**Kick-off: small six-axis arm for 7 kg**

Integrators who load machine tools and assemble small goods order arms from our catalogue, and we have nothing between our desk-top arm and the floor-standing ones. We need a compact six-axis industrial arm. Plan for 1,000 a year. It is a mid-priced product: cost counts, but accuracy and uptime sell it.

**Work**
- Payload 7 kg at the tool face. Reach 911 mm from the base axis to the wrist centre.
- Repeatability ±0.03 mm.
- At least 220°/s on the three main axes and 400°/s on the wrist axes.
- At least ±150° of turn at the base, ±100° of wrist bend and ±300° of tool roll.
- It must survive 210 N downward at the tool face, as in a collision or an emergency stop.

**Size and mounting**
- Mass 38 kg, so that two people can lift it onto a light frame.
- Facing forward, the whole arm stays within 250 mm of width. The fixed base, without the mating plug, is at most 350 mm long.
- It stands on a table or hangs overhead, on four M10 bolts at the corners of a 170 mm square.
- The tool face follows ISO 9409-1-31.5-4-M5.

**Connections**
- It runs from our existing cabinet: six drive stages of up to 750 W each, 24 V, and one cable that ends in a size 16B plug with 72 contacts and earth.
- Users need a 24 V, 2 A supply, at least six signal lines and two air lines (6 bar) near the tool.
- No cable or hose may hang outside between the base and the forearm.

**Surroundings**
- Workshops at 10 to 40 °C with dust and splashes: IP54.
- It must still know its position after six months unplugged.
- A fitter must be able to change any motor or belt on site.

Processes and suppliers are open.

# The design

**What 7 kg at full stretch asks**

With the arm level, the tool face lies 951 mm from the shoulder axis. The payload alone asks 7 × 9.81 × 0.951 = 65 N m there. I estimate the links at another 76 N m, so the shoulder must hold about 141 N m all day. At the elbow the payload has a lever of 519 mm and gives 36 N m; with the forearm's own weight it is about 56 N m.

The 210 N case gives 210 × 0.951 = 200 N m at the shoulder and 109 N m at the elbow, plus own weight. It is a strength case, not a duty of the motors.

**Splitting the reach**

The shoulder axis (J2) sits 50 mm ahead of the base axis (J1). The upper arm is 430 mm long. The wrist centre lies 429 mm ahead of the elbow axis (J3) and 45 mm above it, which is 431 mm direct. 50 + 430 + 431 = 911 mm. Nearly equal links let the tool come back close to the base. The last three axes meet in one point, which keeps the controller's sums simple.

**Keeping the shoulder and elbow inside 250 mm**

The obvious shoulder has its motor in line with the reducer. A 750 W motor is 118 mm long behind its mounting face. Mounted on the cheek's outer seat, 64 mm from the middle plane, it would end at 182 mm, where only 125 are allowed. So the motor lies across the turret beside the reducer and drives it by a toothed belt. The elbow motor lies the same way in the upper arm, 182.5 mm from J3.

Both joints are forks. A joint held on one side only would put all the bending on one bearing. In a fork, the reducer's crossed-roller bearing carries one side and a thin ball bearing on a hollow steel stub carries the other. The stub is also the cable's way through the joint. Belts lie on the left and cables on the right.

**Six drives**

Strain-wave reducers suit ±0.03 mm, because they have almost no backlash and bring their own output bearing. With 75% efficiency:

J2 has 2.4 N m × 100 × 0.75 = 180 N m rated, against 141. Lifting the stretched arm at 220°/s takes 141 × 3.84 / 0.75 = 722 W. At its top speed of 255°/s that becomes 837 W, which the motor gives only briefly.

J3 uses a 400 W motor at 100:1. I rate it at 72 N m, within the 75 that its reducer bears, against 56.

J1 carries no weight about its axis, only inertia. I estimate that at 14 kg m² stretched, so 215 N m of peak torque reaches 300°/s in about a third of a second.

J4, J5 and J6 have 100 W motors. With the wrist bent square, the load asks 7 × 9.81 × 0.09 = 6.2 N m, plus a little for the wrist itself, of J4's 17 and J5's 18. J6 has 9 N m, enough for 7 kg held 130 mm off its axis.

At J2 and J3 the belt pulls on an overhung pulley. A pair of angular contact bearings in an aluminium housing therefore keeps the wave generator on centre. The 5M belt of J2 pulls 168 N at peak and bears 268.

**Getting the harness through five joints**

Cables outside are ruled out, so J1 and J4 have hollow reducers with a tube through them, and J2, J3 and J5 have hollow stubs. A motor in line under J1 would block the tube. It stands 73 mm behind the axis instead.

The leads are loose single cores in braided sleeves, rated for 360° of twist a metre. The bundle is clipped on both sides of each of J1 to J4, with enough free run between the clips. J1 has 528 mm for 170°, or 322°/m. J4 is tighter: 534 mm for 190°, or 356°/m. Extra turns of harness in the elbow cap and the forearm's neck make room for that.

**Six castings and their covers**

The links are hollow boxes with many bored seats. Milling them from solid would waste most of the block and couldn't reach the closed hollows. Pressure-die tools for six large cored parts are hard to repay at 1,000 a year. They are sand cast in A356, treated to T6, milled and painted. All part on their middle plane with 1.2° of draft. Most walls are 4 to 6 mm thick. Machined faces carry 1.5 mm of stock.

Seven moulded PC-ABS covers, 2.8 mm thick, close the openings above the base. Foam gaskets 2 mm thick lie in beds 1.3 mm deep, so they are squeezed by 35% while the cover seats on metal. Each screw bears on a steel sleeve with 1 mm of play, against 0.4 of moulding scatter and 0.45 of growth over 30 K. Moving joints have lip seals and X-rings.

Motor plates, the connector plate and brackets are laser cut. The connector plate and the base's bottom plate are aluminium, because in steel they would weigh 0.84 kg more. Stubs, input housings, the nose ring and the tool flange are turned.

**Running past the end**

J1 could swing the stretched arm into its stop with 190 J. A lug on the turret meets a mild steel pin in a soft sleeve at 171°. The pin bends and is replaced; it is meant to spare the castings. J2, J3 and J5 have small buffers, which catch an axis that is jogged or let down too far. Larger ones would cost travel. J2 and J3 must pay that before release, because an arm that breaks past its stop can hit someone: both need stops that hold it from full speed with 7 kg on, as J1's pin does. Their size and the load on the castings have to be worked out. J4 and J6 rely on the controller's limits.

**Building and servicing it**

The wrist is built into the forearm, and the forearm into the elbow housing. Turret, upper arm and this elbow module then go on from the base outward. Each hub slides in between the sides of its fork, and the stub centres it. The input cartridge, motor and belt follow. Motor plates slide 2 mm each way to tension the belts.

Each motor's leads plug in under a cover of its own link (J6's in the forearm), so a motor comes out without rethreading the harness. The belts of J1 and J4 run round the harness. To change them, its contacts and hoses must be released at one end and drawn back. That is the price of a central cable way. J1's motor and belt also come out through the underside of the base, so the arm must first be unbolted from its table. The brakes sit in the motors, so the arm must be propped before a motor or belt of J2 to J5 comes off.

**Check against the brief**

Payload: met in torque; J2 holds an estimated 141 of 180 N m and J3 56 of 72. Reach: met, 911 mm. Repeatability: to be tested. Speed: met as rated, at least 255°/s on the main axes against 220, and 450°/s on the wrist against 400; J2's 722 of 750 W at 220°/s rests on estimated weights and is to be measured. Travel: met, ±170°, ±120° and ±360° against ±150°, ±100° and ±300°.

210 N: the J2 output screws hold 12 × 11 kN × 0.15 × 28 mm = 554 N m by friction, against 276 with own weight. The elbow sees about 129 N m, above its reducer's repeated peak of 110, so before release its maker's shock limit must be shown to cover 129, or J3 needs a larger reducer. The J4 output bearing and the castings are to be worked out and proof tested.

Mass: missed. The estimate is 39.6 kg against 38; base and turret take 22 of it. Before release the castings and steel plates, those of base and turret first, must lose 1.6 kg plus what the stronger stops add. They must still bear the 210 N and a crash into the stops of J1 to J3, and keep the stiffness behind ±0.03 mm.

Width: met, 224 mm of 250, over the base's side pads. Base length: met, 315 mm of 350. Bolt square: met, 2 × 85 = 170 mm. Tool face: met, four M5 on a 31.5 mm circle, with a 20 mm recess and a 5 mm pin hole. Overhead use: the bolts and seals serve either way up; grease tightness is to be tested.

Cabinet: met; no motor is rated above 750 W, and the leads use all 72 contacts, so none is spare. Signals and air: met, with two ports and a 12-pole socket on the forearm, whose lead has four cores for the 24 V supply (2 A at 5 A/mm²) and eight for signals; the air lines are to be leak tested. No outside cable: met, all pass through the tubes and stubs.

Temperature: the covers allow for the 30 K; the rest, above all the motors' heat in closed links at 40 °C, is to be tested. IP54: to be tested. Position memory: met by calculation, 7.2 Ah / 0.3 mA = 24,000 h against 4,400. On-site service: met, with extra work at the belts of J1 and J4 and at J6's motor, whose reducer must be opened, and with the arm unbolted for J1. Cost: not costed.

The weak spots are the mass, the harness at J4 and J5, which works within 2% of its twist rating and needs a life test, and the small buffers, which won't stop a runaway at full speed.

The model that follows has neither the stronger stops nor the lower mass yet.

design.py (build123d, millimetres) builds the pieces and their assembly, and ends with product, the parts list, where each made piece names the folder of its shop programs. Its other words: bodies: what moves as one, the first standing still; joins: how the copies of a body hold; joints: a tree, each at 0 in the pose drawn; couples: gears, screws, belts and cables; cables: drawn only; order: each copy with the way it comes from, and how far; show: about six seconds of the product at work; stands: false if it is held, hung or bolted down; mounted: what a wall, door or bench holds; yearly: how many are made in a year; spec: the ratings, loads, sizes and flows of such a product; drives: what moves each axis; tools: tool points with their payload; tolerances: datums, sizes and fits that matter, by piece. Part 1 of 4:

FILE: design.py
"""Six-axis industrial arm, 7 kg payload, 911 mm reach."""

import functools
import math
from collections import namedtuple
from itertools import combinations, islice

from build123d import *


# ---------------------------------------------------------------- Axes
J2_X, J2_Z = 50, 375  # shoulder axis, ahead of J1 and above the floor
ARM, OFFSET, FORE, FLANGE_X = 430, 45, 429, 90  # J2 to J3, J3 to the J4 line, J3 to the wrist centre, wrist centre to the tool face
LEAN, RAISE = 25, 17

WORLD = Location()
UPPER = Pos(J2_X, 0, J2_Z) * Rot(0, -LEAN, 0)  # z along the upper arm
ELBOW = Pos((UPPER * Pos(0, 0, ARM)).position) * Rot(0, -RAISE, 0)  # x along the forearm, origin on J3
WRIST = ELBOW * Pos(FORE, 0, OFFSET)  # x along the forearm, origin in the wrist centre

# ---------------------------------------------------------------- Shop sizes
DRAFT = math.tan(math.radians(1.2))  # all six castings part at y = 0, and their walls lean by this much
STOCK = 1.5  # on machined faces
WALL, THIN_WALL = 5.5, 4.5  # of the castings, and of those beyond the elbow axis
PLAY = 0.04  # off a pilot's diameter
SHAFT_TIGHT, BORE_TIGHT, SLIDING = 0.005, 0.01, 0.02  # bearing rings: pressed on a k5 shaft, pressed in an M7 bore, free to slide on g6
CLAMP = 0.5  # a shaft ends this far inside its hub, so that the end screw clamps the hub
LEAD = 0.5  # lead-in chamfers
CAST_GAP = 2.5  # least running gap to a face that stays as cast
PITCH = {3: 0.5, 4: 0.7, 5: 0.8, 6: 1, 10: 1.5, 12: 1.75, 16: 1.5}
CLEAR = {3: 3.4, 4: 4.5, 5: 5.5, 6: 6.6, 10: 11}
GASKET, BED = 2, 1.3  # foam gaskets, and the depth of their beds: covers and plates seat on metal and squeeze them by 35%
LIP, COLLAR = 1.3, 0.7  # what a cover seats on: outside the bed, and round each screw
# Flanged steel sleeves in the covers take the screws' clamping force. Their 1 mm of play takes a moulding's scatter (0.4) and its growth over 30 K (0.45).
Limiter = namedtuple("Limiter", "bore d flange boss")  # boss: of the casting under it
LIMITER = {4: Limiter(5, 6.5, 8, 12.5), 3: Limiter(4, 5.5, 7, 10.5)}  # by screw
LIMITER_T, LIMITER_TIGHT = 0.8, 0.12  # the flange's thickness, and what the knurl bites into the cover
MASTER_D, MASTER_DEPTH = 4, 3.5  # a reamed hole on each side of every joint; the mastering gauge enters both only at the axis's zero
SHELL = 2.8  # wall of the moulded covers


def polar(radius, angle, centre=(0, 0)):
    return centre[0] + radius * math.cos(math.radians(angle)), centre[1] + radius * math.sin(math.radians(angle))


# ---------------------------------------------------------------- Leads
# They have no jacket: single cores of fine strands in 600 V ETFE lie loose in greased, braided sleeves, and slide on each other as a joint twists them. They bear 360 degrees a metre.
LARGE_POWER = 6.5  # 4 x 0.75 mm2 (1.6 over the insulation) and a brake pair of 0.25: 5.6 A a mm2 at 4.2 A
SMALL_POWER = 4.5  # 6 x 0.25 mm2 (1.05): 4 A a mm2 at 1 A
ENCODER_LEAD = 4  # three twisted pairs of 0.1 mm2 (0.7); that of the data has a served screen
TOOL_LEAD = 5  # 12 x 0.2 mm2 (0.95), two cores for each pole of the supply: 5 A a mm2 at 2 A
EARTH_LEAD, HOSE = 2.5, 4  # 1.5 mm2; PU 4 x 2.5

# ---------------------------------------------------------------- Bought drives
# Flanges, pilots and diameters are those of the frame sizes; lengths, short shafts and hole patterns are as a robot maker orders them.
Motor = namedtuple("Motor", "frame corner pilot circle screw flange stator brake encoder shaft shoulder reach lead")
MOTOR_80 = Motor(80, 51, 70, 90, 6, 8, 64, 32, 22, 19, 7, 25, LARGE_POWER)
MOTOR_60 = Motor(60, 39.5, 50, 70, 5, 6, 60, 30, 22, 14, 7, 25, LARGE_POWER)
MOTOR_40 = Motor(40, 26.5, 30, 46, 4, 5, 48, 26, 18, 8, 12.5, 20, SMALL_POWER)
GLAND_HIGH, GLAND_WIDE = 1.5, 4  # the swivel glands that clamp a motor's two flying leads, over the power lead's diameter
END_SCREW = {19: 5, 14: 5, 8: 3}  # in a shaft's end
KEY = {19: (6, 2.5), 14: (5, 2), 8: (3, 1.2)}  # DIN 6885, by shaft: width, height above the shaft

# Case and output of every reducer are located by a pilot and clocked by an ISO 2338 dowel, which is pressed into the link.
# The cases of J2 and J3 slide sideways into their forks, so theirs are DIN 7979 D pull dowels. They go in once the stub has centred the hub, and the input housing's flange
# shuts them in; with the cartridge off, they are drawn out by their thread.
Dowel = namedtuple("Dowel", "d length proud at pull slot", defaults=[0, 0])  # proud: what enters the reducer; pull: the thread in its outer end
DOWEL_SLOT = 0.25  # each way: a socket that is a radial slot only clocks the reducer, and leaves the centring to the pilot
# Cup-type strain-wave units: z = 0 is the input face, the output face lies at z = length
Cup = namedtuple("Cup", "d case length mouth case_circle case_count case_screw out_d out_circle out_count out_screw wave wave_z wave_t shaft case_pin out_pin")
CUP_32 = Cup(112, 50, 54, 84, 100, 10, 5, 80, 56, 12, 6, 79, 5, 12, 14, Dowel(6, 16, 7.5, polar(50, 0), 4), Dowel(6, 16, 7.5, polar(33, 0)))  # long cup; the other three are flat
CUP_25 = Cup(85, 33, 37, 66, 76, 8, 4, 60, 36, 10, 5, 61, 5, 12, 14, Dowel(5, 16, 7.5, polar(38, 0), 3), Dowel(4, 12, 5.5, polar(26, 0)))
CUP_17 = Cup(62, 21.5, 24.5, 46, 69, 4, 3, 42, 26, 8, 4, 42, 4, 8, 8, Dowel(3, 10, 3.5, polar(34, 33)), Dowel(3, 8, 4.5, polar(13, 0)))
CUP_J6 = Cup(62, 23.5, 26.5, 46, 54, 6, 3, 42, 32, 8, 3, 42, 4, 8, 8, Dowel(3, 10, 5, polar(27, 180)), Dowel(4, 16, 6, polar(16, 180), slot=DOWEL_SLOT))
# Hollow strain-wave units: z = 0 is the fixed face, the output flange runs from z = neck to z = length
Hat = namedtuple("Hat", "d neck length fixed_circle fixed_count fixed_screw out_d out_circle out_count out_screw wave shaft bore tail case_pin out_pin")
HAT_32 = Hat(112, 20, 40, 100, 12, 5, 142, 132, 12, 5, 79, 45, 36, 36, Dowel(5, 12, 5.5, polar(50, 0), slot=DOWEL_SLOT), Dowel(5, 12, 6, polar(66, 90), slot=DOWEL_SLOT))
HAT_17 = Hat(62, 16, 32, 54, 12, 3, 80, 73, 8, 3, 42, 25, 19, 25, Dowel(3, 10, 4.5, polar(27, 315)), Dowel(3, 10, 5, polar(36.5, 0)))
# AS568 X-rings run on the ground cases of J2, J3 and J5, in grooves of the hubs
XRing = namedtuple("XRing", "dash cord deep wide land gap")  # groove: from the case, along it, from the hub's face; gap: of the pocket, on the diameter
X_RINGS = {CUP_32: XRing("157", 2.62, 2.3, 3, 3, 0.8), CUP_25: XRing("153", 2.62, 2.3, 3, 2.5, 0.8), CUP_17: XRing("037", 1.78, 1.55, 2, 2, 0.6)}

# HTD pulleys: z = 0 is the end of the hub. A motor's pulley has its flange at the hub and the driven one at the far end, so belt and pulleys go on straight, one after the other.
Pulley = namedtuple("Pulley", "pitch teeth bore hub_d hub width driven recess", defaults=(False, 0))  # recess: for the end screw and its washer
PULLEY_750 = Pulley(5, 25, 19, 0, 0, 17)
PULLEY_J2_MOTOR = Pulley(5, 30, 19, 27, 3.5, 16.5, recess=3)
PULLEY_J2 = Pulley(5, 30, 14, 21, 4.5, 16, True, 3)
PULLEY_400 = Pulley(5, 25, 14, 23, 5.5, 11.5)
PULLEY_INPUT = Pulley(5, 25, 14, 21, 6.5, 11, True)  # its hub passes between the lugs of the circlip
PULLEY_J1 = Pulley(5, 40, HAT_32.shaft, 57, 8.5, 17, True)
PULLEY_J4_MOTOR = Pulley(3, 24, 8, 16, 3, 7, recess=3)
PULLEY_J4 = Pulley(3, 36, HAT_17.shaft, 32, 7.5, 7.5, True)
PULLEY_J5_MOTOR = Pulley(3, 30, 8, 16, 3, 7, recess=3)
PULLEY_J5 = Pulley(3, 24, 8, 0, 0, 7.5, True, 3.5)
RECESS_D = {5: 26, 3: 13}  # by pitch
# ISO 13050 H grooves: pitch line above the tips, depth, radii of the bottom and of the tips, width over the tip radii; flange above the tips and its thickness; the belt's back and tooth
Htd = namedtuple("Htd", "cord depth bottom tip mouth rim rim_t back tooth")
HTD = {5: Htd(0.57, 2.2, 1.6, 0.48, 4.25, 2.6, 1.5, 1.7, 1.49), 3: Htd(0.38, 1.28, 0.95, 0.3, 2.55, 1.9, 1, 1.2, 0.87)}
BELT = {1: 310, 2: 405, 3: 490, 4: 237, 5: 345}  # stock lengths
BELT_WIDE = {1: 15, 2: 15, 3: 10, 4: 6, 5: 6}  # 5M bears 268 N at 15 wide and 179 at 10; J1, J2 and J3 pull 88, 101 and 48 N as rated, and 180, 168 and 74 at their peaks
BELT_SLACK = 2  # each way in the motor plates' slots
STAGE = {1: (PULLEY_750, PULLEY_J1), 2: (PULLEY_J2_MOTOR, PULLEY_J2), 3: (PULLEY_400, PULLEY_INPUT), 4: (PULLEY_J4_MOTOR, PULLEY_J4), 5: (PULLEY_J5_MOTOR, PULLEY_J5)}
REDUCTION = {1: 50, 2: 100, 3: 100, 4: 50, 5: 100, 6: 50}

# ---------------------------------------------------------------- What holds the harness
Fix = namedtuple("Fix", "way level at toward")  # a screw in a machined pad, and the way that what it holds points on the pad
Station = namedtuple("Station", "bundle clip earth plugs")  # a link's rubber-lined clip, named by the bundle that it grips, its earth lug and the holder of its sockets
CLIP_WALL, CLIP_WIDE, CLIP_BAND, CLIP_FOOT, CLIP_TOE = 2.5, 12, 9, 1.6, 5.5  # DIN 3016
CLIP_SQUEEZE = 0.5  # the packed leads are so much thicker than the liner's bore
Connector = namedtuple("Connector", "wide high poles pitch amps")  # two rows of crimp contacts; the socket's body
POWER, ENCODER, TOOL = Connector(15.4, 11.2, 6, 4.2, 9), Connector(15.9, 8, 8, 3, 5), Connector(21.9, 8, 12, 3, 5)
SOCKET_BACK, SOCKET_FRONT, SOCKET_EAR, PLUG_NOSE, PLUG_GRIP = 12, 11, 1.8, 9, 10  # from the holder's face
HOLDER_T = 1.5
BRACKET_HOLES, BRACKET_FOOT, BRACKET_HIGH, BRACKET_WIDE = 12, 24, 21, 48  # the upright's front lies BRACKET_FOOT from the screws
BRACKET_WINDOWS = [(POWER, (11, 12)), (ENCODER, (-11, 12))]  # across, and above the pad


def pitch_d(pulley):
    return pulley.pitch * pulley.teeth / math.pi


def tip_d(pulley):
    return pitch_d(pulley) - 2 * HTD[pulley.pitch].cord


def pulley_length(pulley):
    return pulley.hub + HTD[pulley.pitch].rim_t + pulley.width


def centres(joint):
    """Distance between the two pulleys that the joint's belt gives."""
    small, large = map(pitch_d, STAGE[joint])
    free = BELT[joint] - math.pi * (small + large) / 2
    return (free + math.sqrt(free**2 - 2 * (large - small) ** 2)) / 4


def bolts(diameter, count, start=0, centre=(0, 0)):
    return [polar(diameter / 2, start + 360 * k / count, centre) for k in range(count)]


def shifted(points, by):
    return [(p[0] + by[0], p[1] + by[1], *p[2:]) for p in points]


def both(points):
    """The points, then their mirror images across the first axis in reverse order."""
    return points + [(p[0], -p[1], *p[2:]) for p in reversed(points) if p[1]]


def disc(d, centre=(0, 0)):
    return [(*centre, d / 2)]


def oblong(u0, u1, v0, v1, r):
    return [(u1 - r, v0 + r, r), (u1 - r, v1 - r, r), (u0 + r, v1 - r, r), (u0 + r, v0 + r, r)]


def stadium(a, b, r):
    return [(*a, r), (*b, r)]


def grown(circles, by):
    return [(u, v, r + by) for u, v, r in circles]


# An outline is a list of circles (u, v, r) that a taut band runs round anticlockwise; r < 0 bends inward.

# ---------------------------------------------------------------- Base (x, y in plan)
DRUM_D, BAND_D, BASE_TOP, BAND_Z = 212, 218, 200, 186
FOOT_HOLE, FOOT_R, FOOT_Z, FOOT_TOP = 85, 22, 7, 17
FOOT_SEAT, FOOT_SEAT_D, FOOT_CLEAR = 15.5, 21, 12  # spot faces for M10 bolts with ISO 7089 washers; the wall beside a bolt stands FOOT_CLEAR from its axis
BOX_X, BOX_Y, BOX_TOP = -175, 73, 179
BASE_PLAN = both([(0, 0, DRUM_D / 2), (2 - FOOT_HOLE, BOX_Y + FOOT_CLEAR, -FOOT_CLEAR), (BOX_X + 3, BOX_Y - 8, 8)])
FOOT_PLAN = oblong(-FOOT_HOLE - FOOT_R, FOOT_HOLE + FOOT_R, -FOOT_HOLE - FOOT_R, FOOT_HOLE + FOOT_R, FOOT_R)
FOOT_PAD = [(FOOT_HOLE, FOOT_HOLE, FOOT_R - 0.6), (58, 100, 6), (100, 58, 6)]
FOOT_BOLTS = both([(FOOT_HOLE, FOOT_HOLE), (-FOOT_HOLE, FOOT_HOLE)])
FOOT_DOWELS = both([(97, 68), (68, 97)])  # beside the front bolts; two of the four are used
FOOT_BLEND, BOX_EDGE = 6, 6  # radii: from the drum into the foot, and on the box's top edges
SIDE_PAD_X, SIDE_PAD_Y, SIDE_PAD_Z = 31, 112, 174
SIDE_PAD_T, SIDE_POCKET_R = 13, 5  # the pads are cored out from inside to this thickness, by a pocket with ends of this radius
FLOOR_SEAT, FLOOR_T = 5.5, 2  # bottom plate
FLOOR_PLAN = both([(0, 0, 98), (-75, 86, -15), (BOX_X + 14, 59, 12)])
FLOOR_BED, BED_WIDE = both([(0, 0, 89), (-75, 86, -24), (BOX_X + 21, 52, 10)]), 5  # inside the screws
FLOOR_SCREWS = both([polar(92.5, 0), polar(92.5, 55), polar(92.5, 105), (-112, 65.5), (BOX_X + 9.5, 63.5), (BOX_X + 7.5, 22)])
PANEL, PANEL_T, PANEL_BED = oblong(-71, 71, 13, 177, 6), 4, oblong(-61, 61, 23, 167, 12)  # connector plate (y, z)
PANEL_SCREWS, PANEL_BOSS = [(y, z) for y in (-65.5, 65.5) for z in (19, 95, 171)] + [(0, 18.5), (0, 171.5)], 11
PLUG_AT, PLUG_HOLES, PLUG_WINDOW = (26, 104), both([(16, 51.5), (-16, 51.5)]), (35, 86)  # size 16B housing
AIR_INLETS, EARTH_AT = [(10, 37), (28, 37)], (48, 38)
BOARD_AT, BOARD, BOARD_HOLES = (-26, 132), (52, 56, 1.6), both([(22, 24), (-22, 24)])
BOARD_CORNER, BOARD_IN, BOARD_SPARE, BOARD_OUT = 2, (0, -20), (-11, -20), (0, 12)  # its sockets for the pack, for the next pack and for the encoders
PACK_AT, PACK = (-27, 67), (51, 44, 14.5)  # three AA cells
DECK_UNDER, DECK_TOP, DECK_BORE, DECK_PILOT = 153, 160, 72, 6.5
J1_SEAL = (180, 200, 8)  # bore, outside, width; the joints' seals are of the thin series made for robots
J1_SLEEVE, J1_SLEEVE_BAND = 174, 0.025  # the spigot under the hardened ring that the lip runs on, and its tolerance each way
J1_MOTOR_AT, J1_PLATE_Z, J1_PLATE_T = (-centres(1), 0), 131, 6
J1_EARS = both([(26, 50), (-51, 25)])  # screws of the motor plate
J1_POST_D, J1_POST_RIB = 14, 10  # its posts, and the ribs that tie the rear ones to the deck and feed them as they freeze
BASE_RIB = 60
BASE_STATION = Station(21, Fix("-Z", BASE_RIB, (52, -48), 90), Fix("-Z", BASE_RIB, (44, -62), 180), Fix("-Z", BASE_RIB, (2, -60), 180))
# J1's stop is a mild steel pin in a soft sleeve. In a crash it bends at 225 N m (13 kN at the turret's lug, which bears 35) and is replaced:
# the stretched, loaded arm at full speed, 190 J, bends it by 50 degrees within 8 of J1, and the lug still holds it at 60.
J1_STOP_X, J1_STOP_Z, J1_STOP_D, J1_STOP_HIGH = -123, 184, 22, 25
J1_PIN_D, J1_PIN_DEEP, J1_PIN_TIGHT, J1_PIN_DRIFT = 16, 30, 0.03, 10  # it is pressed in, and driven out from inside the base
J1_SOCKET_Z = J1_STOP_Z - J1_PIN_DEEP - 4  # the underside of its socket
J1_STOP_SLEEVE = (J1_PIN_D - 0.5, J1_STOP_D, J1_STOP_HIGH)

# ---------------------------------------------------------------- Both forks (y; belts on +y, cables on -y)
FORK_IN, FORK_SEAT, FORK_WEB = 56, 55, 64  # inner faces, reducer seat, outer seat
CHEEK_RIM, PRONG_RIM = 82, 89  # where the covers seat
SCREW_IN = 6.5  # cover screws from the outline
FORK_PAD = -69  # the harness's pads

# ---------------------------------------------------------------- Turret (x, z)
TURRET_D, TURRET_Z, TURRET_TOP, SPIGOT_Z = 216, 201, 212, 191
J2_AT = (J2_X, J2_Z)
CHEEK_FRONT, CHEEK_TOP, CHEEK_NAPE, CHEEK_REAR = (272, 228, -200), (*J2_AT, 66), (62, 333, 107), (181, 248, 253)
COVER_Z = 213.5


def cheek(bottom, r):
    return [(72 - r, bottom + r, r), CHEEK_FRONT, CHEEK_TOP, CHEEK_NAPE, CHEEK_REAR, (r - 72, bottom + r, r)]


def on_rim(circle, angle, inset=SCREW_IN):
    """A place inside the outline on one of its circles, and the outward direction there."""
    return (*polar(abs(circle[2] - inset), angle, circle), angle if circle[2] > 0 else angle + 180)


SHOULDER_SCREWS = [(64, 221, 0), on_rim(CHEEK_FRONT, 160.5), on_rim(CHEEK_TOP, 2, 5), on_rim(CHEEK_TOP, 90, 5), on_rim(CHEEK_REAR, 155.5), on_rim(CHEEK_REAR, 170), (-64, 221, 180)]
HUMP = [(62, 212, 8), (62, 257.5, 8), (11, 297.5, 18), (-48, 297, 16), (-92, 232, 11), (-95, 212, 8)]  # its front stays 3.4 from the arm at the end of J2's range
HUMP_ROUND = [(0, 205), (210, 205), (208, 232), (174, 322), (0, 322)]  # diameter, height
WEDGE = [(99, 211, 8), (99, 216, 8), (54, 265, 8), (44, 211, 8)]
WEDGE_ROWS = [(-50, 38), (-38, 17), (-20, 4), (0, 0), (20, 4), (38, 17), (50, 38)]  # y, and how far the wedge falls back there
LUG, LUG_Y = [(121, 206, 5), (132, 247, -34), (70, 248, 6), (70, 208, 6)], 12
LUG_PLAN = [(119, 0, 8.2), (59, 0, 22.7)]  # its flanks meet J1's stop at 171 degrees
J2_BELT_WAY = 61  # from the motor to the reducer
J2_MOTOR_AT, J2_PLATE_T = polar(centres(2), 180 + J2_BELT_WAY, J2_AT), 6
J2_EARS = [(54, -26), (53, 17), (-14, 50)]
TURRET_STATION = Station(19, Fix("-Y", FORK_PAD, (42, 296), 180), Fix("-Y", FORK_PAD, (58, 302), 90), Fix("-Y", FORK_PAD, (-16, 331), 270))
HUMP_Y, CHEEK_EDGE = 75, 3
HUMP_BLEND, WEDGE_BLEND = 4, 8  # radii: from the hump into the cheeks and into the wedge; the lug and the disc meet them without a blend
# The buffers of J2, J3 and J5 catch an axis that is jogged or let down past its limit; from full speed the controller brakes it. Those of J2 give 4 mm and take 22 J, which is 110 degrees a second.
LOW_STOP, HIGH_STOP, STOP_Y = (20, 8, 6, 6), (20, 12, 6, 6), 26  # in pairs, where the arm's side walls take the blow
STOP_BOSS = 7.5  # thickness of the hump under them

# ---------------------------------------------------------------- Upper arm (x, z)
HUB_D, HUB_Y, SHANK_Y = 124, 51, 45
J3_AT = (0, ARM)
SHANK = [(0, 0, 60.5), (-15, 258, 52.5), (-327, 55, -300), (-72.5, 79, -45)]
FORK_FRONT, FORK_TOP, FORK_REAR, FORK_END = (489, 290, -450), (*J3_AT, 55), (225, 318, 300), (-14, 247, 53)
FORK = [FORK_FRONT, FORK_TOP, FORK_REAR, FORK_END]
FLARE = [(72, -14, 247, 51.5), (59, -13, 244, 51), (50, -11, 236, 49), (46, -9, 223, 45), (44, -7, 206, 38)]  # y, then the circle
CROTCH = [(-140, 334, 40), (-4, 260, -34), (92, 258, 40), (100, 500, 40), (-140, 500, 40)]
SCOOP_AT, SCOOP = -76, [(440, 46, 30), (203, 49, 30), (125, 32, 20), (440, 20, 10)]  # the scoop is the room that the rolling forearm sweeps at this angle of J3: x from the elbow, radius
ARM_SCREWS = [on_rim(FORK_TOP, 88), on_rim(FORK_FRONT, 168), on_rim(FORK_FRONT, 178.7), on_rim(FORK_END, 258), on_rim(FORK_REAR, 180.5), on_rim(FORK_REAR, 163)]
J3_BELT_WAY = 83
J3_MOTOR_AT, J3_PLATE_T = polar(centres(3), 180 + J3_BELT_WAY, J3_AT), 5
J3_EARS = [(38, 0), (21, 41), (-22, 41)]
ARM_STATION = Station(17, Fix("-Y", FORK_PAD, (-7, 302), 0), Fix("-Y", FORK_PAD, (-7, 318), 90), Fix("-Y", FORK_PAD, (-37, 362), 270))
ELBOW_STOP, KNOB_STOP = (16, 20, 4, 6), (20, 6, 6)  # J3's buffers: in the crotch, and on the prong's inner face (across, high, thread)

# Far-side supports: bore, seat, pilot, flange, screw circle, count, size; bearing outside and width, seal width
Stub = namedtuple("Stub", "bore seat pilot flange flange_t circle count screw outer width seal")
STUB_J2 = Stub(50, 60, 62, 84, 5, 73, 6, 5, 78, 10, 7)
STUB_J3 = Stub(32, 40, 42, 63, 5, 53, 6, 4, 52, 7, 5)
STUB_J5 = Stub(24, 30, 38, 52, 3, 45, 4, 3, 37, 4, 4)
# A pair of angular contact bearings, back to back in each input housing of J2 and J3, holds the wave generator on centre against the overhung belt.
INPUT_BEARING = (15, 32, 9)  # 7002 B-2RS; their seals keep the grease off the belts
INPUT_BORE, INPUT_BORE_BAND = INPUT_BEARING[1] - BORE_TIGHT, 0.008  # and its tolerance each way; the housing goes on warm, and the fits preload the pair
INPUT_FLANGE, INPUT_PILOT, INPUT_BOSS = 5, 4, 44  # thickness, depth in the reducer, diameter
INPUT_RIM = {CUP_32: 109, CUP_25: 84}  # diameter of the flange
KEY_LENGTH, KEY_DEPTH, KEY_PLAY = 10, 3, 0.3
O_CORD, O_GROOVE = 1.5, (2, 1.2)  # width, depth
HAT_T, HAT_WIDE, HAT_TOE = 1.5, 14, 6  # the battery's strap

# ---------------------------------------------------------------- Elbow housing
ELBOW_Y, ELBOW_TOP, ELBOW_BOTTOM, ELBOW_R = 48, 93, -55, 34
ELBOW_REAR, ELBOW_FRONT, SEAM_X, CAP_X = -58, 58, 84.5, -92
ELBOW_STUB_Y, ELBOW_BOSS = 52, 66
ELBOW_RIBS = (-28, 31)
ELBOW_KNOB, KNOB_D, KNOB_Y = (68, 21), 25, 54.5  # it meets J3's forward buffer
KNOB_R, KNOB_ANGLE = math.hypot(*ELBOW_KNOB), math.degrees(math.atan2(ELBOW_KNOB[1], ELBOW_KNOB[0]))
KNOB_TOUCH = -75.5  # J3's angle there
KNOB_FLAT, KNOB_FLAT_Y = KNOB_D / 2 - STOCK, 49  # the buffer meets a milled flat: from the knob's axis, and its inner end
KNOB_SPAN = 2 * math.degrees(math.asin((KNOB_FLAT + KNOB_STOP[0] / 2) / 2 / KNOB_R))  # from the knob to the buffer, about J3
KNOB_STOP_AT = polar(KNOB_R, KNOB_ANGLE + KNOB_TOUCH - KNOB_SPAN, J3_AT)
J4_AT, J4_WALL, J4_SEAT = (0, OFFSET), 52, 58  # (y, z); x of the wall's two faces
J4_SEAL = (80, 88, 5)
J4_BELT_WAY = 80.5
J4_MOTOR_AT, J4_PLATE_X, J4_PLATE_T = polar(centres(4), 180 + J4_BELT_WAY, J4_AT), 29, 4
J4_EARS = [(5, 32), (-17.5, 26)]  # one post inside the belt and one outside it
ELBOW_STATION = Station(15, Fix("-X", -24, (-36, 42), 0), Fix("-X", -24, (-36, 58), 60), Fix("-X", -36, (0, 0), 0))
ELBOW_PLATE = [(36, 47), (36, 63)], [(POWER, (12, 48)), (ENCODER, (12, 65))]  # screws, and the sockets' windows
CAP_SCREWS = [(s * y, z, 90 - s * (90 - a)) for s in (1, -1) for y, z, a in ((32.5, 79.5, 48), (41.5, 25, 0), (40.5, -47.5, -45))]
# Their bosses are full width only under the cap's sleeves and gasket, and slim behind, so that they freeze with the wall: diameter, depth below the rim
CAP_BOSS = [(LIMITER[4].boss, 2), (9, 4), (9, 14)]

# ---------------------------------------------------------------- Forearm and wrist (x from the wrist centre)
NECK_X = SEAM_X + 1 - FORE
NECK = [(NECK_X - STOCK, 48, 48, ELBOW_R), (-318, 46, 44.5, 30), (-290, 46.5, 43, 26), (-261, 53, 45, 21), (-230.5, 65, 50.8, 14)]  # x, half width, half height, corner
FOREARM_X, FOREARM_RIM, FOREARM_Y = -232, 55, 66
WRIST_Y, WRIST_WEB = 37.5, 4
PRONG_R, PRONG_IN, CROTCH_X = 43, WRIST_Y + CAST_GAP, -83


def forearm_side(rear, r):
    half = PRONG_R - rear * 0.03
    return [(0, 0, PRONG_R), (rear + r, half - r * 1.03, r), (rear + r, r * 1.03 - half, r)]


FOREARM_OPENING = forearm_side(FOREARM_X + 2, 8)
FOREARM_SCREWS = [(PRONG_R - 5, 0, 0)] + [(x, s * (PRONG_R - 5 - 0.03 * x), s * 90) for s in (1, -1) for x in (1, -79, -161, -217)]
SOCKET_X, SOCKET_Z, SOCKET_THREAD, AIR_PORTS = -198, 54, 10, both([(-176, 7)])
PORT_Z = SOCKET_Z - 4  # their fittings lie flush with the pad
FOREARM_RIB = (-214, -18, -8)  # x, and y of its two faces
FOREARM_STATION = Station(13, Fix("+Y", FOREARM_RIB[2], (FOREARM_RIB[0], -14.5), 90), Fix("+Y", FOREARM_RIB[2], (FOREARM_RIB[0], 22), 0), Fix("-Y", FOREARM_RIB[1], (0, 0), 0))
FOREARM_PLATE = [(FOREARM_RIB[0], -30), (FOREARM_RIB[0], 8)], [(POWER, (-192, 10)), (ENCODER, (-169, 10)), (POWER, (-192, -26)), (ENCODER, (-169, -26)), (TOOL, (-181, -8))]  # J5, J6 and the tool
J5_SEAT, J5_STUB_SEAT, J5_PLATE_Y, J5_PLATE_T = 47.5, 46, 36.5, 4  # the J5 pulleys run 2.7 under the cover
J6_BUNDLE, J6_CLIP = 8, Fix("-Y", -J5_STUB_SEAT, (-69, -24), 90)
WRIST_STOP, WRIST_STOP_Z = (10, 9, 4, 6), 39  # buffers in the crotch; they meet the nose ring 4 degrees past J5's range
J5_MOTOR_AT = (-centres(5), 0)
J5_EARS = [(33, 0), (-33, 14), (-33, -14)]
CUP_17_FLANGE, CUP_17_SQUARE = 4, oblong(-31.5, 31.5, -31.5, 31.5, 17)  # the J5 unit's flange: thickness and outline
J5_O_RING = CUP_17_FLANGE + 4  # from the unit's input face; it seals the case in the forearm's bore
WRIST_SIDE = [(0, 0, 40.5), (-63, 27, 10), (-63, -27, 10)]
NOSE_D, NOSE_X, RING_X, RING_CIRCLE = 74, 69, 83, 68
RING_STEP, RING_NOTCH = (60, 1.5), (6.2, 5)  # the raised middle of the ring's face, and the notches that sink its screws: across, deep
RING_PIN = Dowel(3, 10, 5, polar(RING_CIRCLE / 2, 90))
J6_SEAT, ADAPTER_T = 50.5, 11.5
TOOL_D, TOOL_CIRCLE, TOOL_RECESS, TOOL_PIN = 40, 31.5, 20, 5  # ISO 9409-1-31.5-4-M5; the spigot stands 7 clear of all that is fixed
TOOL_PILOT = (20, 2.2)  # in the reducer's output
J6_SEAL, J6_SHAFT_SEAL = (TOOL_D, 47, 4), (MOTOR_40.shaft + 2, 19, 7)  # on the flange, and on the motor's shaft to keep the grease in the reducer


# ================================================================ Sketching helpers
def spot(axis, level, u, v):
    """A point at that level along the axis; u and v are the other two coordinates, in the order x, y, z."""
    return Vector({"X": (level, u, v), "Y": (u, level, v), "Z": (u, v, level)}[axis])


def arcs(circles, inset=0):
    """Start, middle, end and radius of the arc on each circle of an outline."""
    normals = []
    for (u0, v0, r0), (u1, v1, r1) in zip(circles, circles[1:] + circles[:1]):
        normals.append(math.degrees(math.atan2(v1 - v0, u1 - u0) - math.acos((r0 - r1) / math.hypot(u1 - u0, v1 - v0))))
    found = []
    for (u, v, r), a, b in zip(circles, normals[-1:] + normals, normals):
        sweep = (b - a) % 360 if r >= 0 else -((a - b) % 360)
        found.append((*(polar(r - inset, t, (u, v)) for t in (a, a + sweep / 2, b)), r - inset))
    return found


def outline(circles, axis="Z", level=0, inset=0):
    if len(circles) == 1:
        u, v, r = circles[0]
        return Wire.make_circle(r - inset, Plane(spot(axis, level, u, v), x_dir=spot(axis, 0, 0, -1), z_dir=spot(axis, 1, 0, 0)))
    bends, edges = arcs(circles, inset), []
    for (*points, r), following in zip(bends, bends[1:] + bends[:1]):
        if r:
            edges.append(Edge.make_three_point_arc(*(spot(axis, level, *p) for p in points)))
        edges.append(Edge.make_line(spot(axis, level, *points[2]), spot(axis, level, *following[0])))
    return Wire(edges)


def prism(circles, axis, start, end, inset=0):
    return Solid.extrude(Face(outline(circles, axis, start, inset)), spot(axis, end - start, 0, 0))


def rod(d, axis, start, end, at=(0, 0)):
    return prism(disc(d, at), axis, start, end)


def turned(profile, axis="Z", at=(0, 0)):
    """A solid of revolution from (diameter, level) corners."""
    section = Face(Wire.make_polygon([spot(axis, level, at[0], at[1] - d / 2) for d, level in profile]))
    return Solid.revolve(section, 360, Axis(spot(axis, 0, *at), spot(axis, 1, 0, 0)))


def tube(bore, d, start, end):
    return turned([(bore, start), (d, start), (d, end), (bore, end)])


def level_edges(solid, axis, level):
    normal = spot(axis, 1, 0, 0)
    return [e for e in solid.edges() if all(abs((e @ t).dot(normal) - level) < 1e-4 for t in (0, 0.3, 0.6))]


def stepped(circles, levels, axis="Y"):
    """A ruled loft through (level, inset, edge radius) copies of one outline."""
    solid = Solid.make_loft([outline(circles, axis, level, inset) for level, inset, _ in levels], ruled=True)
    for level, _, r in levels:
        if r:
            solid = solid.fillet(r, level_edges(solid, axis, level))
    return solid


def slab(circles, half, edge=0):
    """An outline (x, z) that holds at y = +-half and widens by the draft toward the parting."""
    return stepped(circles, [(-half, 0, edge), (0, -half * DRAFT, 0), (half, 0, edge)])


def block(x0, x1, z0, z1, half):
    return slab(oblong(x0, x1, z0, z1, 0.5), half)


def ridged(half, bottom, top, r_bottom, r_top):
    """A rounded section (y, z) whose top and bottom fall away from the parting."""
    return [(half - r_bottom, bottom + r_bottom, r_bottom), (half - r_top, top - r_top, r_top), (0, top + (half - r_top) * DRAFT, 0),
            (r_top - half, top - r_top, r_top), (r_bottom - half, bottom + r_bottom, r_bottom), (0, bottom - (half - r_bottom) * DRAFT, 0)]


def aimed(origin, z_dir, x_dir=None):
    return Plane(origin, x_dir=x_dir, z_dir=z_dir).location


def one(shape):
    return max(shape.solids(), key=lambda s: s.volume)


# ================================================================ Machined features
# way: the side that the tool comes from; levels are coordinates along that axis.
Seat = namedtuple("Seat", "name way floor top circles band fit island", defaults=(0, False, 0))  # band: width of a rim; island: a spigot left standing
Back = namedtuple("Back", "name way face depth centre d bore")  # faced from behind, through a bore
Drill = namedtuple("Drill", "name way level points d depth ream", defaults=(False,))
Tap = namedtuple("Tap", "name way level points d depth")
JigTap = namedtuple("JigTap", "name at along d depth")  # deep in a pocket, or on a slope
JigReam = namedtuple("JigReam", "name at along d depth")


def sign(way):
    return 1 if way[0] == "+" else -1


def core_d(d):
    return round(d - PITCH[d], 1)


def core_depth(d, depth):
    return depth + 2 * PITCH[d]


def hole(d, depth, tapped=False):
    """Profile of a drilled or tapped hole that opens at level 0 and runs toward negative levels."""
    core, deep = (core_d(d), core_depth(d, depth)) if tapped else (d, depth)
    thread = [(d, -depth), (core, -depth)] if tapped else []
    return [(0, STOCK), (d, STOCK), *thread, (core, -deep), (0, -deep - 0.3 * core)]


def swept(cut):
    """The metal that one feature takes away."""
    if isinstance(cut, (JigTap, JigReam)):
        return [aimed(cut.at, -Vector(cut.along)) * (turned(hole(cut.d, cut.depth, True)) if isinstance(cut, JigTap) else rod(cut.d, "Z", -cut.depth, STOCK))]
    axis, s = cut.way[1], sign(cut.way)
    if isinstance(cut, Back):
        return [rod(cut.d, axis, cut.face, cut.face - s * cut.depth, cut.centre)]
    if isinstance(cut, Seat):
        *centre, r = cut.circles[0]
        if cut.island:
            return [turned([(cut.island, cut.floor), (2 * r, cut.floor), (2 * r, cut.top), (cut.island - 2 * LEAD, cut.top), (cut.island, cut.top - s * LEAD)], axis, centre)]
        if cut.fit:
            return [turned([(0, cut.floor), (2 * r, cut.floor), (2 * r, cut.top - s * LEAD), (2 * (r + LEAD), cut.top), (0, cut.top)], axis, centre)]
        return [prism(cut.circles, axis, cut.floor, cut.top)]
    profile = [(d, cut.level + s * z) for d, z in hole(cut.d, cut.depth, isinstance(cut, Tap))]
    return [turned(profile, axis, p[:2]) for p in cut.points]


def mirrored(cut):
    """A feature, and the same one on the other side of a link."""
    levels = {field: -getattr(cut, field) for field in ("floor", "top", "level") if hasattr(cut, field)}
    return [cut, cut._replace(way="-Y", **levels)]


def dowel_hole(pin, way, level, through=0, centre=(0, 0)):
    return Drill("dowel", way, level, shifted([pin.at], centre), pin.d, through + 2 if through else pin.length - pin.proud + 1, True)


def master_hole(axis, level, radius, angle, centre=(0, 0)):
    """A mastering hole that points at the joint's axis."""
    return JigReam("mastering hole", tuple(spot(axis, level, *polar(radius, angle, centre))), tuple(spot(axis, 0, *polar(-1, angle))), MASTER_D, MASTER_DEPTH)


def ring_groove(cup, face):
    ring = X_RINGS[cup]
    return Back("groove of the X-ring", "+Y", face - ring.land, ring.wide, (0, 0), cup.d + 2 * ring.deep, cup.d)


# ================================================================ Castings: a skin, the room that the cores leave in it, and the cuts
def hull(circles):
    """The circles that a taut band round them all touches."""
    farthest = [max(circles, key=lambda c: c[0] * u + c[1] * v + c[2]) for u, v in bolts(2, 72, 2)]
    return [c for c, before in zip(farthest, farthest[-1:] + farthest) if c != before]


def plate_outline(motor, ears):
    """A motor plate about its motor's axis: the convex band round the flange's corners and the ears."""
    corner = motor.frame * 3 / 8
    return hull([(*p, motor.frame / 8 + 1) for p in both([(corner, corner), (-corner, corner)])] + [(*p, 3 + motor.frame / 10) for p in ears])


def gland_way(motor, at, start, end):
    high, glands = motor.frame / 2 + CAST_GAP + motor.lead + GLAND_HIGH, motor.lead + GLAND_WIDE + 2
    return prism(shifted(oblong(-high, 0, -glands, glands, 3), at), "Y", start, end)


def motor_window(motor, at, start, end):
    half = motor.frame / 2 + CAST_GAP
    return prism(shifted(oblong(-half, half, -half, half, motor.frame / 8), at), "Y", start, end) + gland_way(motor, at, start, end)


def pads(station, plate=None):
    """The pairs of screws on a link's two pads: clip and earth lug, and the holder of the sockets."""
    holder = plate[0] if plate else [polar(s * BRACKET_HOLES, station.plugs.toward + 90, station.plugs.at) for s in (-1, 1)]
    return [(station.clip, [station.clip.at, station.earth.at]), (station.plugs, holder)]


def pad_cuts(station, r, plate=None, jig=True):
    """The pads are left bare of paint, for the earth lug."""
    cuts = []
    for (way, level, *_), points in pads(station, plate):
        cuts.append(Seat("harness pad", way, level, level + 4 * sign(way), stadium(*points, r)))
        cuts += [JigTap("harness", tuple(spot(way[1], level, *p)), tuple(spot(way[1], -sign(way), 0, 0)), 4, 13.5) for p in points] if jig else [Tap("harness", way, level, points, 4, 8)]
    return cuts


def fork_pockets(side, rim, screws, station):
    """The hollows under a fork's two covers, with bosses for the cover screws and the harness's pads."""
    with BuildPart() as pockets:
        add([prism(side, "Y", s * (FORK_WEB + STOCK), s * (rim + STOCK + 1), WALL) for s in (1, -1)])
        add([rod(LIMITER[4].boss, "Y", -100, 100, p[:2]) for p in screws], mode=Mode.SUBTRACT)
        add([prism(stadium(*points, 6), "Y", -FORK_WEB, FORK_PAD - STOCK) for _, points in pads(station)], mode=Mode.SUBTRACT)
    return pockets.part.solids()


def fork_cuts(side, rim, screws, at, cup, stub, motor, motor_at, ears, station):
    """What the turret's cheeks and the arm's prongs share: cover rims, the drive side and the cable side."""
    return [
        *mirrored(Seat("cover rim", "+Y", rim, 112, side, 17)),
        Seat("seat of the input housing", "+Y", FORK_WEB, rim, disc(INPUT_RIM[cup] + 1, at), 16),
        Seat("pilot bore", "+Y", FORK_SEAT - 3, FORK_WEB, disc(cup.mouth, at), 5, True),
        Back("reducer seat", "+Y", FORK_SEAT, 3, at, cup.d + 3, cup.mouth),
        Seat("seat of the motor plate", "+Y", FORK_WEB, rim, shifted(grown(plate_outline(motor, ears), 2.5), motor_at), 26),
        Drill("reducer screws", "+Y", FORK_WEB, bolts(cup.case_circle, cup.case_count, 180 / cup.case_count, at), CLEAR[cup.case_screw], 10),
        dowel_hole(cup.case_pin, "+Y", FORK_WEB, FORK_WEB - FORK_SEAT, at),
        Tap("motor plate", "+Y", FORK_WEB, shifted(ears, motor_at), 5, 10),
        Seat("seat of the stub", "-Y", -FORK_WEB, -rim, disc(stub.flange + 2, at), 16),
        Seat("stub bore", "-Y", 2 - FORK_IN, -FORK_WEB, disc(stub.pilot, at), 5, True),
        *pad_cuts(station, 8, jig=False),
        Tap("stub", "-Y", -FORK_WEB, bolts(stub.circle, stub.count, 0, at), stub.screw, 10),
        *mirrored(Tap("cover screws", "+Y", rim, screws, 4, 9.5)),
    ]


def output_holes(unit):
    return bolts(unit.out_circle, unit.out_count, 180 / unit.out_count)


def hub_cuts(cup, stub, face, stub_face, boss, web):
    """What the arm's hub and the elbow share: the reducer's pocket, and the far bearing's bore."""
    out, shoulder = FORK_SEAT - cup.length, stub.seal + stub.width - stub_face
    return [
        Seat("hub face", "+Y", face, face + 4, disc(cup.d + 18), 12),
        Seat("reducer pocket", "+Y", out + 3, face, disc(cup.d + X_RINGS[cup].gap), cup.d / 2 - 8, True),
        ring_groove(cup, face),
        Seat("output pilot", "+Y", out, out + 3, disc(cup.out_d), cup.out_d / 2, True),
        Seat("hub face", "-Y", -stub_face, -stub_face - 4, disc(boss + 6), (boss - stub.outer) / 2 + 8),
        Seat("screw seats", "-Y", web, -stub_face, disc(stub.outer - 5), stub.outer / 2),
        Seat("bearing bore", "-Y", shoulder, -stub_face, disc(stub.outer - BORE_TIGHT), 5, True),
        Drill("output screws", "+Y", out, output_holes(cup), CLEAR[cup.out_screw], out - web + 1),
        dowel_hole(cup.out_pin, "+Y", out, out - web + STOCK),
    ]


def fixed_holes(unit):
    """The screws of a hollow unit's case; the J4 unit has its dowel in the place of one."""
    return [p for p in bolts(unit.fixed_circle, unit.fixed_count, 180 / unit.fixed_count) if math.dist(p, unit.case_pin.at) > 1]


# ---------------------------------------------------------------- Base
def blend(d, level, r):
    """The fillet where an upright drum meets a floor."""
    return tube(d - 2, d + 2 * r, level - 1, level + r) - Solid.make_torus(d / 2 + r, r, Plane.XY.offset(level + r))


def box_edge(side):
    """What rounds a top edge of the rear box, as far as the drum."""
    top = BOX_TOP - 1 + 40 * DRAFT
    strip = prism(oblong(*sorted((side * (BOX_Y - BOX_EDGE), side * (BOX_Y + 14))), top - BOX_EDGE, BASE_TOP, 0), "X", BOX_X - 5, -60)
    return strip - prism(ridged(BOX_Y, 0, top + BOX_EDGE * DRAFT, BOX_EDGE, BOX_EDGE), "X", BOX_X - 5, -60) - rod(DRUM_D, "Z", 0, BASE_TOP)


def side_pad(r):
    return stadium((-SIDE_PAD_X, SIDE_PAD_Z), (SIDE_PAD_X, SIDE_PAD_Z), r)


@functools.cache
def base_skin():
    foot = prism(FOOT_PLAN, "Z", FOOT_Z, FOOT_TOP)
    walls = prism(BASE_PLAN, "Z", FOOT_Z, BASE_TOP) & slab(oblong(BOX_X - STOCK, DRUM_D, -20, BOX_TOP - 1, 3), BOX_Y + 40)
    with BuildPart() as skin:
        add(walls)
        add([box_edge(s) for s in (1, -1)], mode=Mode.SUBTRACT)
        add(blend(DRUM_D, FOOT_TOP, FOOT_BLEND) & prism(FOOT_PLAN, "Z", FOOT_Z, BOX_TOP, 2))
        add(turned([(0, BAND_Z - 11), (DRUM_D - 2, BAND_Z - 11), (BAND_D, BAND_Z), (BAND_D, BASE_TOP + STOCK), (0, BASE_TOP + STOCK)]))
        add(foot.fillet(2, level_edges(foot, "Z", FOOT_TOP)))
        add([Rot(0, 0, 90 * k) * prism(FOOT_PAD, "Z", -STOCK, FOOT_Z + 2) for k in range(4)])
        add(prism(FLOOR_PLAN, "Z", FLOOR_SEAT - STOCK, FOOT_Z + 2, 0.5))
        add([stepped(side_pad(9.5), [(s * 92, -3, 0), (s * SIDE_PAD_Y, 0, 1.5)]) for s in (1, -1)])
        add(turned([(0, BOX_TOP - 3), (32, BOX_TOP - 3), (24, J1_STOP_Z + STOCK), (0, J1_STOP_Z + STOCK)], at=(J1_STOP_X, 0)))
    return one(skin.part)

@functools.cache
def base_room():
    under, well, pilot, ears = DECK_UNDER - STOCK, DECK_TOP + STOCK, HAT_32.d - 2 * STOCK, shifted(J1_EARS, J1_MOTOR_AT)
    with BuildPart() as room:
        add(prism(BASE_PLAN, "Z", 16, BOX_TOP - 5.5, 6) & prism(oblong(BOX_X + WALL, DRUM_D, -DRUM_D, DRUM_D, 3), "Z", 0, BASE_TOP))
        add(rod(DRUM_D, "Z", under, BASE_TOP), mode=Mode.SUBTRACT)  # deck
        add([rod(PANEL_BOSS, "X", BOX_X, BOX_X + 13, p) for p in PANEL_SCREWS], mode=Mode.SUBTRACT)
        add([rod(J1_POST_D, "Z", J1_PLATE_Z - STOCK, BOX_TOP, p) for p in ears], mode=Mode.SUBTRACT)
        add([prism(stadium((x, y), (-95, y), J1_POST_RIB / 2), "Z", under + 1, BOX_TOP) for x, y in ears if x < -95], mode=Mode.SUBTRACT)
        add(prism(stadium((J1_STOP_X, 0), (-95, 0), J1_PIN_D / 2 + 5), "Z", J1_SOCKET_Z, BOX_TOP) - rod(DRUM_D - 4, "Z", 0, under), mode=Mode.SUBTRACT)  # socket of the stop, tied to the deck
        for _, (a, b) in pads(BASE_STATION):  # the harness's pads, and their ribs to the wall
            add(prism(stadium(a, b, 5), "Z", BASE_RIB - STOCK, BASE_RIB + 9), mode=Mode.SUBTRACT)
            add(prism(stadium(a, polar(70, math.degrees(math.atan2(b[1] - a[1], b[0] - a[0])), a), 4), "Z", BASE_RIB + 2, BASE_RIB + 9), mode=Mode.SUBTRACT)
        add(prism(FLOOR_BED, "Z", -10, 17, BED_WIDE))
        add(prism(PANEL_BED, "X", BOX_X - 10, BOX_X + WALL + 1, BED_WIDE))
        add(turned([(0, well), (pilot, well), (pilot, DECK_TOP + DECK_PILOT), (pilot + 15, DECK_TOP + DECK_PILOT), (pilot + 21, well), (J1_SEAL[1] - 4, well), (J1_SEAL[1] - 4, BASE_TOP + 10), (0, BASE_TOP + 10)]))
        add(rod(DECK_BORE, "Z", under - 1, DECK_TOP + 4))
        add([rod(44, "Z", under - 1, under + 2.5, J1_MOTOR_AT), rod(30, "Z", under, under + 6, J1_MOTOR_AT)])  # clear the motor's pulley and its screw
        add([stepped(side_pad(SIDE_POCKET_R), [(s * 88, -2, 0), (s * (SIDE_PAD_Y - SIDE_PAD_T), 0, 0)]) for s in (1, -1)])  # pockets behind the side pads
    return one(room.part)


J1_FIXED = fixed_holes(HAT_32)
J1_MASTER = 125  # on the left, behind the side pad
SIDE_PLUGS = [((x, s * SIDE_PAD_Y, SIDE_PAD_Z), (0, s, 0)) for s in (1, -1) for x in (-SIDE_PAD_X, SIDE_PAD_X)]
BASE_CUTS = [
    *[Seat("foot pad", "-Z", 0, -4, disc(76, p)) for p in FOOT_BOLTS],
    Seat("seat of the bottom plate", "-Z", FLOOR_SEAT, -4, grown(FLOOR_PLAN, 1), 17),
    Seat("gasket bed", "-Z", FLOOR_SEAT + BED, FLOOR_SEAT - 1, FLOOR_BED, 12),
    *pad_cuts(BASE_STATION, 8),
    *[Seat("seat of the motor plate", "-Z", J1_PLATE_Z, J1_PLATE_Z - 4, disc(20, p)) for p in shifted(J1_EARS, J1_MOTOR_AT)],
    Drill("foot bolts", "-Z", 0, FOOT_BOLTS, CLEAR[10], FOOT_TOP),
    Drill("foot dowels", "-Z", 0, FOOT_DOWELS, 6, FOOT_TOP + 3, True),
    Tap("bottom plate", "-Z", FLOOR_SEAT, FLOOR_SCREWS, 4, 7),
    Seat("top face", "+Z", BASE_TOP, BASE_TOP + 4, disc(BAND_D + 2), 16),
    Seat("seal bore", "+Z", BASE_TOP - J1_SEAL[2], BASE_TOP, disc(J1_SEAL[1]), 5, True),
    Seat("reducer seat", "+Z", DECK_TOP, DECK_TOP + DECK_PILOT, disc(HAT_32.d), 22, True),
    *[Seat("seat of a foot bolt", "+Z", FOOT_SEAT, FOOT_TOP + FOOT_BLEND, disc(FOOT_SEAT_D, p)) for p in FOOT_BOLTS],
    Back("screw seats under the deck", "+Z", DECK_UNDER, 3, (0, 0), HAT_32.d - 2, DECK_BORE),
    Seat("seat of the stop", "+Z", J1_STOP_Z, J1_STOP_Z + 4, disc(26, (J1_STOP_X, 0))),
    Drill("reducer screws", "+Z", DECK_TOP, J1_FIXED, CLEAR[5], 9),
    dowel_hole(HAT_32.case_pin, "+Z", DECK_TOP, DECK_TOP - DECK_UNDER),
    Seat("socket of the stop", "+Z", J1_STOP_Z - J1_PIN_DEEP, J1_STOP_Z, disc(J1_PIN_D, (J1_STOP_X, 0)), fit=True),
    Drill("drift", "+Z", J1_STOP_Z - J1_PIN_DEEP, [(J1_STOP_X, 0)], J1_PIN_DRIFT, 5),
    Seat("seat of the connector plate", "-X", BOX_X, BOX_X - 6, oblong(-BOX_Y - 3, BOX_Y + 3, 2, BOX_TOP + 6, 10), 27),
    Seat("gasket bed", "-X", BOX_X + BED, BOX_X - 1, PANEL_BED, 12),
    Tap("connector plate", "-X", BOX_X, PANEL_SCREWS, 4, 8),
    master_hole("Z", (BAND_Z + BASE_TOP) / 2, BAND_D / 2, J1_MASTER),
    *[JigTap("motor plate", (*p, J1_PLATE_Z), (0, 0, 1), 5, 12) for p in shifted(J1_EARS, J1_MOTOR_AT)],
    *[JigTap("side pad", at, tuple(-Vector(out)), 6, 8) for at, out in SIDE_PLUGS],
]


# ---------------------------------------------------------------- Turret
def on_straight(circles, index, share, y=0, inset=0, out=1):
    """A point on the straight that follows one circle of an outline (x, z), and the normal of the drafted wall there."""
    bends = arcs(circles, inset)
    a, b = (spot("Y", y, *p) for p in (bends[index][2], bends[index + 1][0]))
    along = (b - a).normalized()
    return tuple(a + (b - a) * share), tuple(Vector(out * along.Z, math.copysign(DRAFT, y) * bool(y), -out * along.X).normalized())


LOW_STOPS, HIGH_STOPS = ([on_straight(HUMP, index, share, y, (STOP_Y - HUMP_Y) * DRAFT) for y in (STOP_Y, -STOP_Y)] for index, share in ((1, 0.2), (2, 0.72)))


def wedge(less=0):
    return Solid.make_loft([outline(shifted(WEDGE, (-back, 0)), "Y", y * (1 - less / 50), less) for y, back in WEDGE_ROWS])


def blended(a, b, r, floor=0):
    """Two solids as one, with a fillet along their seam above the floor."""
    joined = a + b
    return one(joined).fillet(r, [edge for edge in new_edges(a, b, combined=joined) if edge.center().Z > floor])


def hump_cove(side):
    """The blend from the hump's top and front slope into a cheek; it runs out at the cheek's edges."""
    wall, root = prism(grown(HUMP, 10), "Y", side * FORK_IN, side * FORK_WEB), prism(HUMP, "Y", side * HUB_Y, side * (FORK_IN + 2), (FORK_IN + 2 - HUMP_Y) * DRAFT)
    return blended(wall, root, HUMP_BLEND) & prism(cheek(HUMP[1][1], 7), "Y", -FORK_WEB, FORK_WEB, CHEEK_EDGE)


@functools.cache
def turret_skin():
    side, round_off, under = cheek(207, 7), turned(HUMP_ROUND), TURRET_Z - STOCK
    spigot, recess = J1_SLEEVE + 2 * STOCK, HAT_32.out_d - 2 * STOCK
    with BuildPart() as skin:
        add(turned([(0, under - 1), (recess, under - 1), (recess, SPIGOT_Z - STOCK), (spigot, SPIGOT_Z - STOCK), (spigot, under), (TURRET_D, under),
                    (TURRET_D, TURRET_TOP - 2.5), (TURRET_D - 3, TURRET_TOP - 1), (150, TURRET_TOP + 0.5), (0, TURRET_TOP + 0.5)]))
        add([stepped(side, [(s * FORK_IN, (FORK_IN - CHEEK_RIM) * DRAFT, CHEEK_EDGE), (s * (CHEEK_RIM + STOCK), STOCK * DRAFT, 0)]) for s in (1, -1)])
        add(blended(slab(HUMP, HUMP_Y) & round_off, wedge() & round_off, WEDGE_BLEND, TURRET_TOP - 5))
        add([hump_cove(s) for s in (1, -1)])
        add(slab(LUG, LUG_Y, 3) & prism(LUG_PLAN, "Z", SPIGOT_Z, J2_Z))
        add(rod(CUP_32.d + 1, "Y", FORK_SEAT - STOCK, FORK_WEB, J2_AT))
        add([rod(12, "Y", 47, FORK_WEB, p) for p in shifted(J2_EARS, J2_MOTOR_AT)])
    return one(skin.part)


@functools.cache
def turret_room():
    floor = TURRET_TOP - 2
    round_off = turned([(0, floor), (198, floor), (197, 232), (163, 322), (0, 322)])
    with BuildPart() as room:
        add(prism(HUMP, "Y", -FORK_IN, FORK_IN, THIN_WALL - (HUMP_Y - FORK_IN) * DRAFT) & round_off)
        add(wedge(5) & round_off)
        add([rod(12, "Y", 47, FORK_WEB, p) for p in shifted(J2_EARS, J2_MOTOR_AT)], mode=Mode.SUBTRACT)
        add([aimed(*stop) * rod(LOW_STOP[0], "Z", -STOP_BOSS, 0) for stop in LOW_STOPS + HIGH_STOPS], mode=Mode.SUBTRACT)
        add(turned([(0, 180), (46, 180), (46, TURRET_Z + 3), (80, TURRET_Z + 5), (100, TURRET_Z + 6), (108, floor + 1), (0, floor + 1)]))
        add(fork_pockets(cheek(COVER_Z, 8), CHEEK_RIM, SHOULDER_SCREWS, TURRET_STATION))
        add(motor_window(MOTOR_80, J2_MOTOR_AT, FORK_IN - 2, FORK_WEB + 3))
        add(prism(oblong(-20, 54, 219.5, 274, 12), "Y", 2 - FORK_IN, -FORK_WEB - 3))  # the harness's window
        add(prism(oblong(-61, -34, 248, 281, 10), "Y", 2 - FORK_IN, -FORK_WEB - 3))  # that of the motor's leads
        add([rod(CUP_32.mouth - 2 * STOCK, "Y", 45, FORK_WEB + 3, J2_AT), rod(STUB_J2.pilot - 2 * STOCK, "Y", -45, -FORK_WEB - 3, J2_AT)])
    return room.part


J1_OUT_Z = DECK_TOP + HAT_32.length
J1_OUT = output_holes(HAT_32)
J1_TUBE = (30, 34, 52, 2, 118)  # bore, outside, flange, its thickness, lower end
TURRET_CUTS = [
    Seat("face of the spigot", "-Z", SPIGOT_Z, SPIGOT_Z - 4, disc(J1_SEAL[0] + 8), 27),
    Seat("spigot and underside", "-Z", TURRET_Z, SPIGOT_Z, disc(TURRET_D + 8), island=J1_SLEEVE),
    Seat("reducer seat", "-Z", J1_OUT_Z, SPIGOT_Z, disc(HAT_32.out_d), 58, True),
    Seat("seat of the cable tube", "-Z", J1_OUT_Z + J1_TUBE[3], J1_OUT_Z, disc(J1_TUBE[2] + 0.2), 12),
    Tap("reducer screws", "-Z", J1_OUT_Z, J1_OUT, 5, 12),
    dowel_hole(HAT_32.out_pin, "-Z", J1_OUT_Z),
    master_hole("Z", TURRET_Z + 4.5, TURRET_D / 2, J1_MASTER),
    master_hole("Y", -FORK_IN - 5.5, CHEEK_TOP[2] + 0.4, 0, J2_AT),
    *mirrored(Seat("foot of the cover rim", "+Y", CHEEK_RIM, CHEEK_RIM + 4, oblong(-88, 88, COVER_Z - 0.5, COVER_Z + 20.5, 10))),
    *fork_cuts(grown(cheek(COVER_Z + 2.5, 8), 3), CHEEK_RIM, SHOULDER_SCREWS, J2_AT, CUP_32, STUB_J2, MOTOR_80, J2_MOTOR_AT, J2_EARS, TURRET_STATION),
    *[JigTap("stop", at, tuple(-Vector(out)), LOW_STOP[2], STOP_BOSS + 2.5) for at, out in LOW_STOPS + HIGH_STOPS],
]


# ---------------------------------------------------------------- Upper arm
def crotch(more=0):
    return stepped(CROTCH, [(-FORK_IN - more, -more, 27 + more), (FORK_IN + more, -more, 27 + more)])


def scoop(more=0):
    swept_room = Solid.revolve(Face(outline(SCOOP, "Y", 0, -more)), 360, Axis.X)
    return Pos(0, 0, ARM) * Rot(0, -SCOOP_AT, 0) * Pos(0, 0, OFFSET) * swept_room


def flare(side, less=0):
    return Solid.make_loft([outline([circle], "Y", side * (y - less), less) for y, *circle in FLARE])


@functools.cache
def arm_skin():
    with BuildPart() as skin:
        add(slab(SHANK, SHANK_Y, 9))
        add(slab(disc(HUB_D), HUB_Y + STOCK))
        add(slab(FORK, PRONG_RIM + STOCK))
        add([flare(s) for s in (1, -1)])
        add([crotch(), scoop()], mode=Mode.SUBTRACT)
        add(rod(CUP_25.d + 1, "Y", FORK_SEAT - STOCK, FORK_WEB, J3_AT))
    return one(skin.part)


J3_STOP = on_straight(CROTCH, 0, 0.78, out=-1)  # meets the top of the elbow housing, swung over backwards
J2_WEB = FORK_SEAT - CUP_32.length - 9  # y of the hub's web on its screw side


@functools.cache
def arm_room():
    out, inside = FORK_SEAT - CUP_32.length, SHANK_Y - 5
    with BuildPart() as room:
        add(stepped(SHANK, [(-inside, 4.5, 5), (inside, 4.5, 5)]))
        add(prism(FORK, "Y", -FORK_IN, FORK_IN, WALL) & prism(oblong(-100, 100, 150, 296, 5), "Y", -100, 100))
        add([flare(s, WALL) & prism(oblong(-100, 100, 150, 260, 5), "Y", -FORK_IN - 1, FORK_IN + 1) for s in (1, -1)])
        add([crotch(5), scoop(5)], mode=Mode.SUBTRACT)
        add(rod(HUB_D + 1, "Y", J2_WEB - STOCK, HUB_Y), mode=Mode.SUBTRACT)  # the reducer's cup
        add(rod(STUB_J2.outer + 14, "Y", STUB_J2.seal + STUB_J2.width - HUB_Y + 3, -HUB_Y), mode=Mode.SUBTRACT)  # the bearing's boss
        add([rod(12, "Y", 47, FORK_WEB, p) for p in shifted(J3_EARS, J3_MOTOR_AT)], mode=Mode.SUBTRACT)
        add(rod(STUB_J2.outer - 8, "Y", -HUB_Y - 12, -25))
        add(turned([(0, out + STOCK), (CUP_32.out_d - 3, out + STOCK), (CUP_32.out_d - 3, out + 4.5), (CUP_32.d - 2, out + 4.5), (CUP_32.d - 2, HUB_Y + 12), (0, HUB_Y + 12)], "Y"))
        add(fork_pockets(FORK, PRONG_RIM, ARM_SCREWS, ARM_STATION))
        add(motor_window(MOTOR_60, J3_MOTOR_AT, FORK_IN - 2, FORK_WEB + 3))
        add(gland_way(MOTOR_60, J3_MOTOR_AT, -SHANK_Y - CAST_GAP, FORK_IN))  # along the rear wall
        add(rod(76, "Y", 2 - FORK_IN, -FORK_WEB - 3, (-21, 247)))  # the harness's window
        add([rod(CUP_25.mouth - 2 * STOCK, "Y", 45, FORK_WEB + 3, J3_AT), rod(STUB_J3.pilot - 2 * STOCK, "Y", -45, -FORK_WEB - 3, J3_AT)])
    return room.part
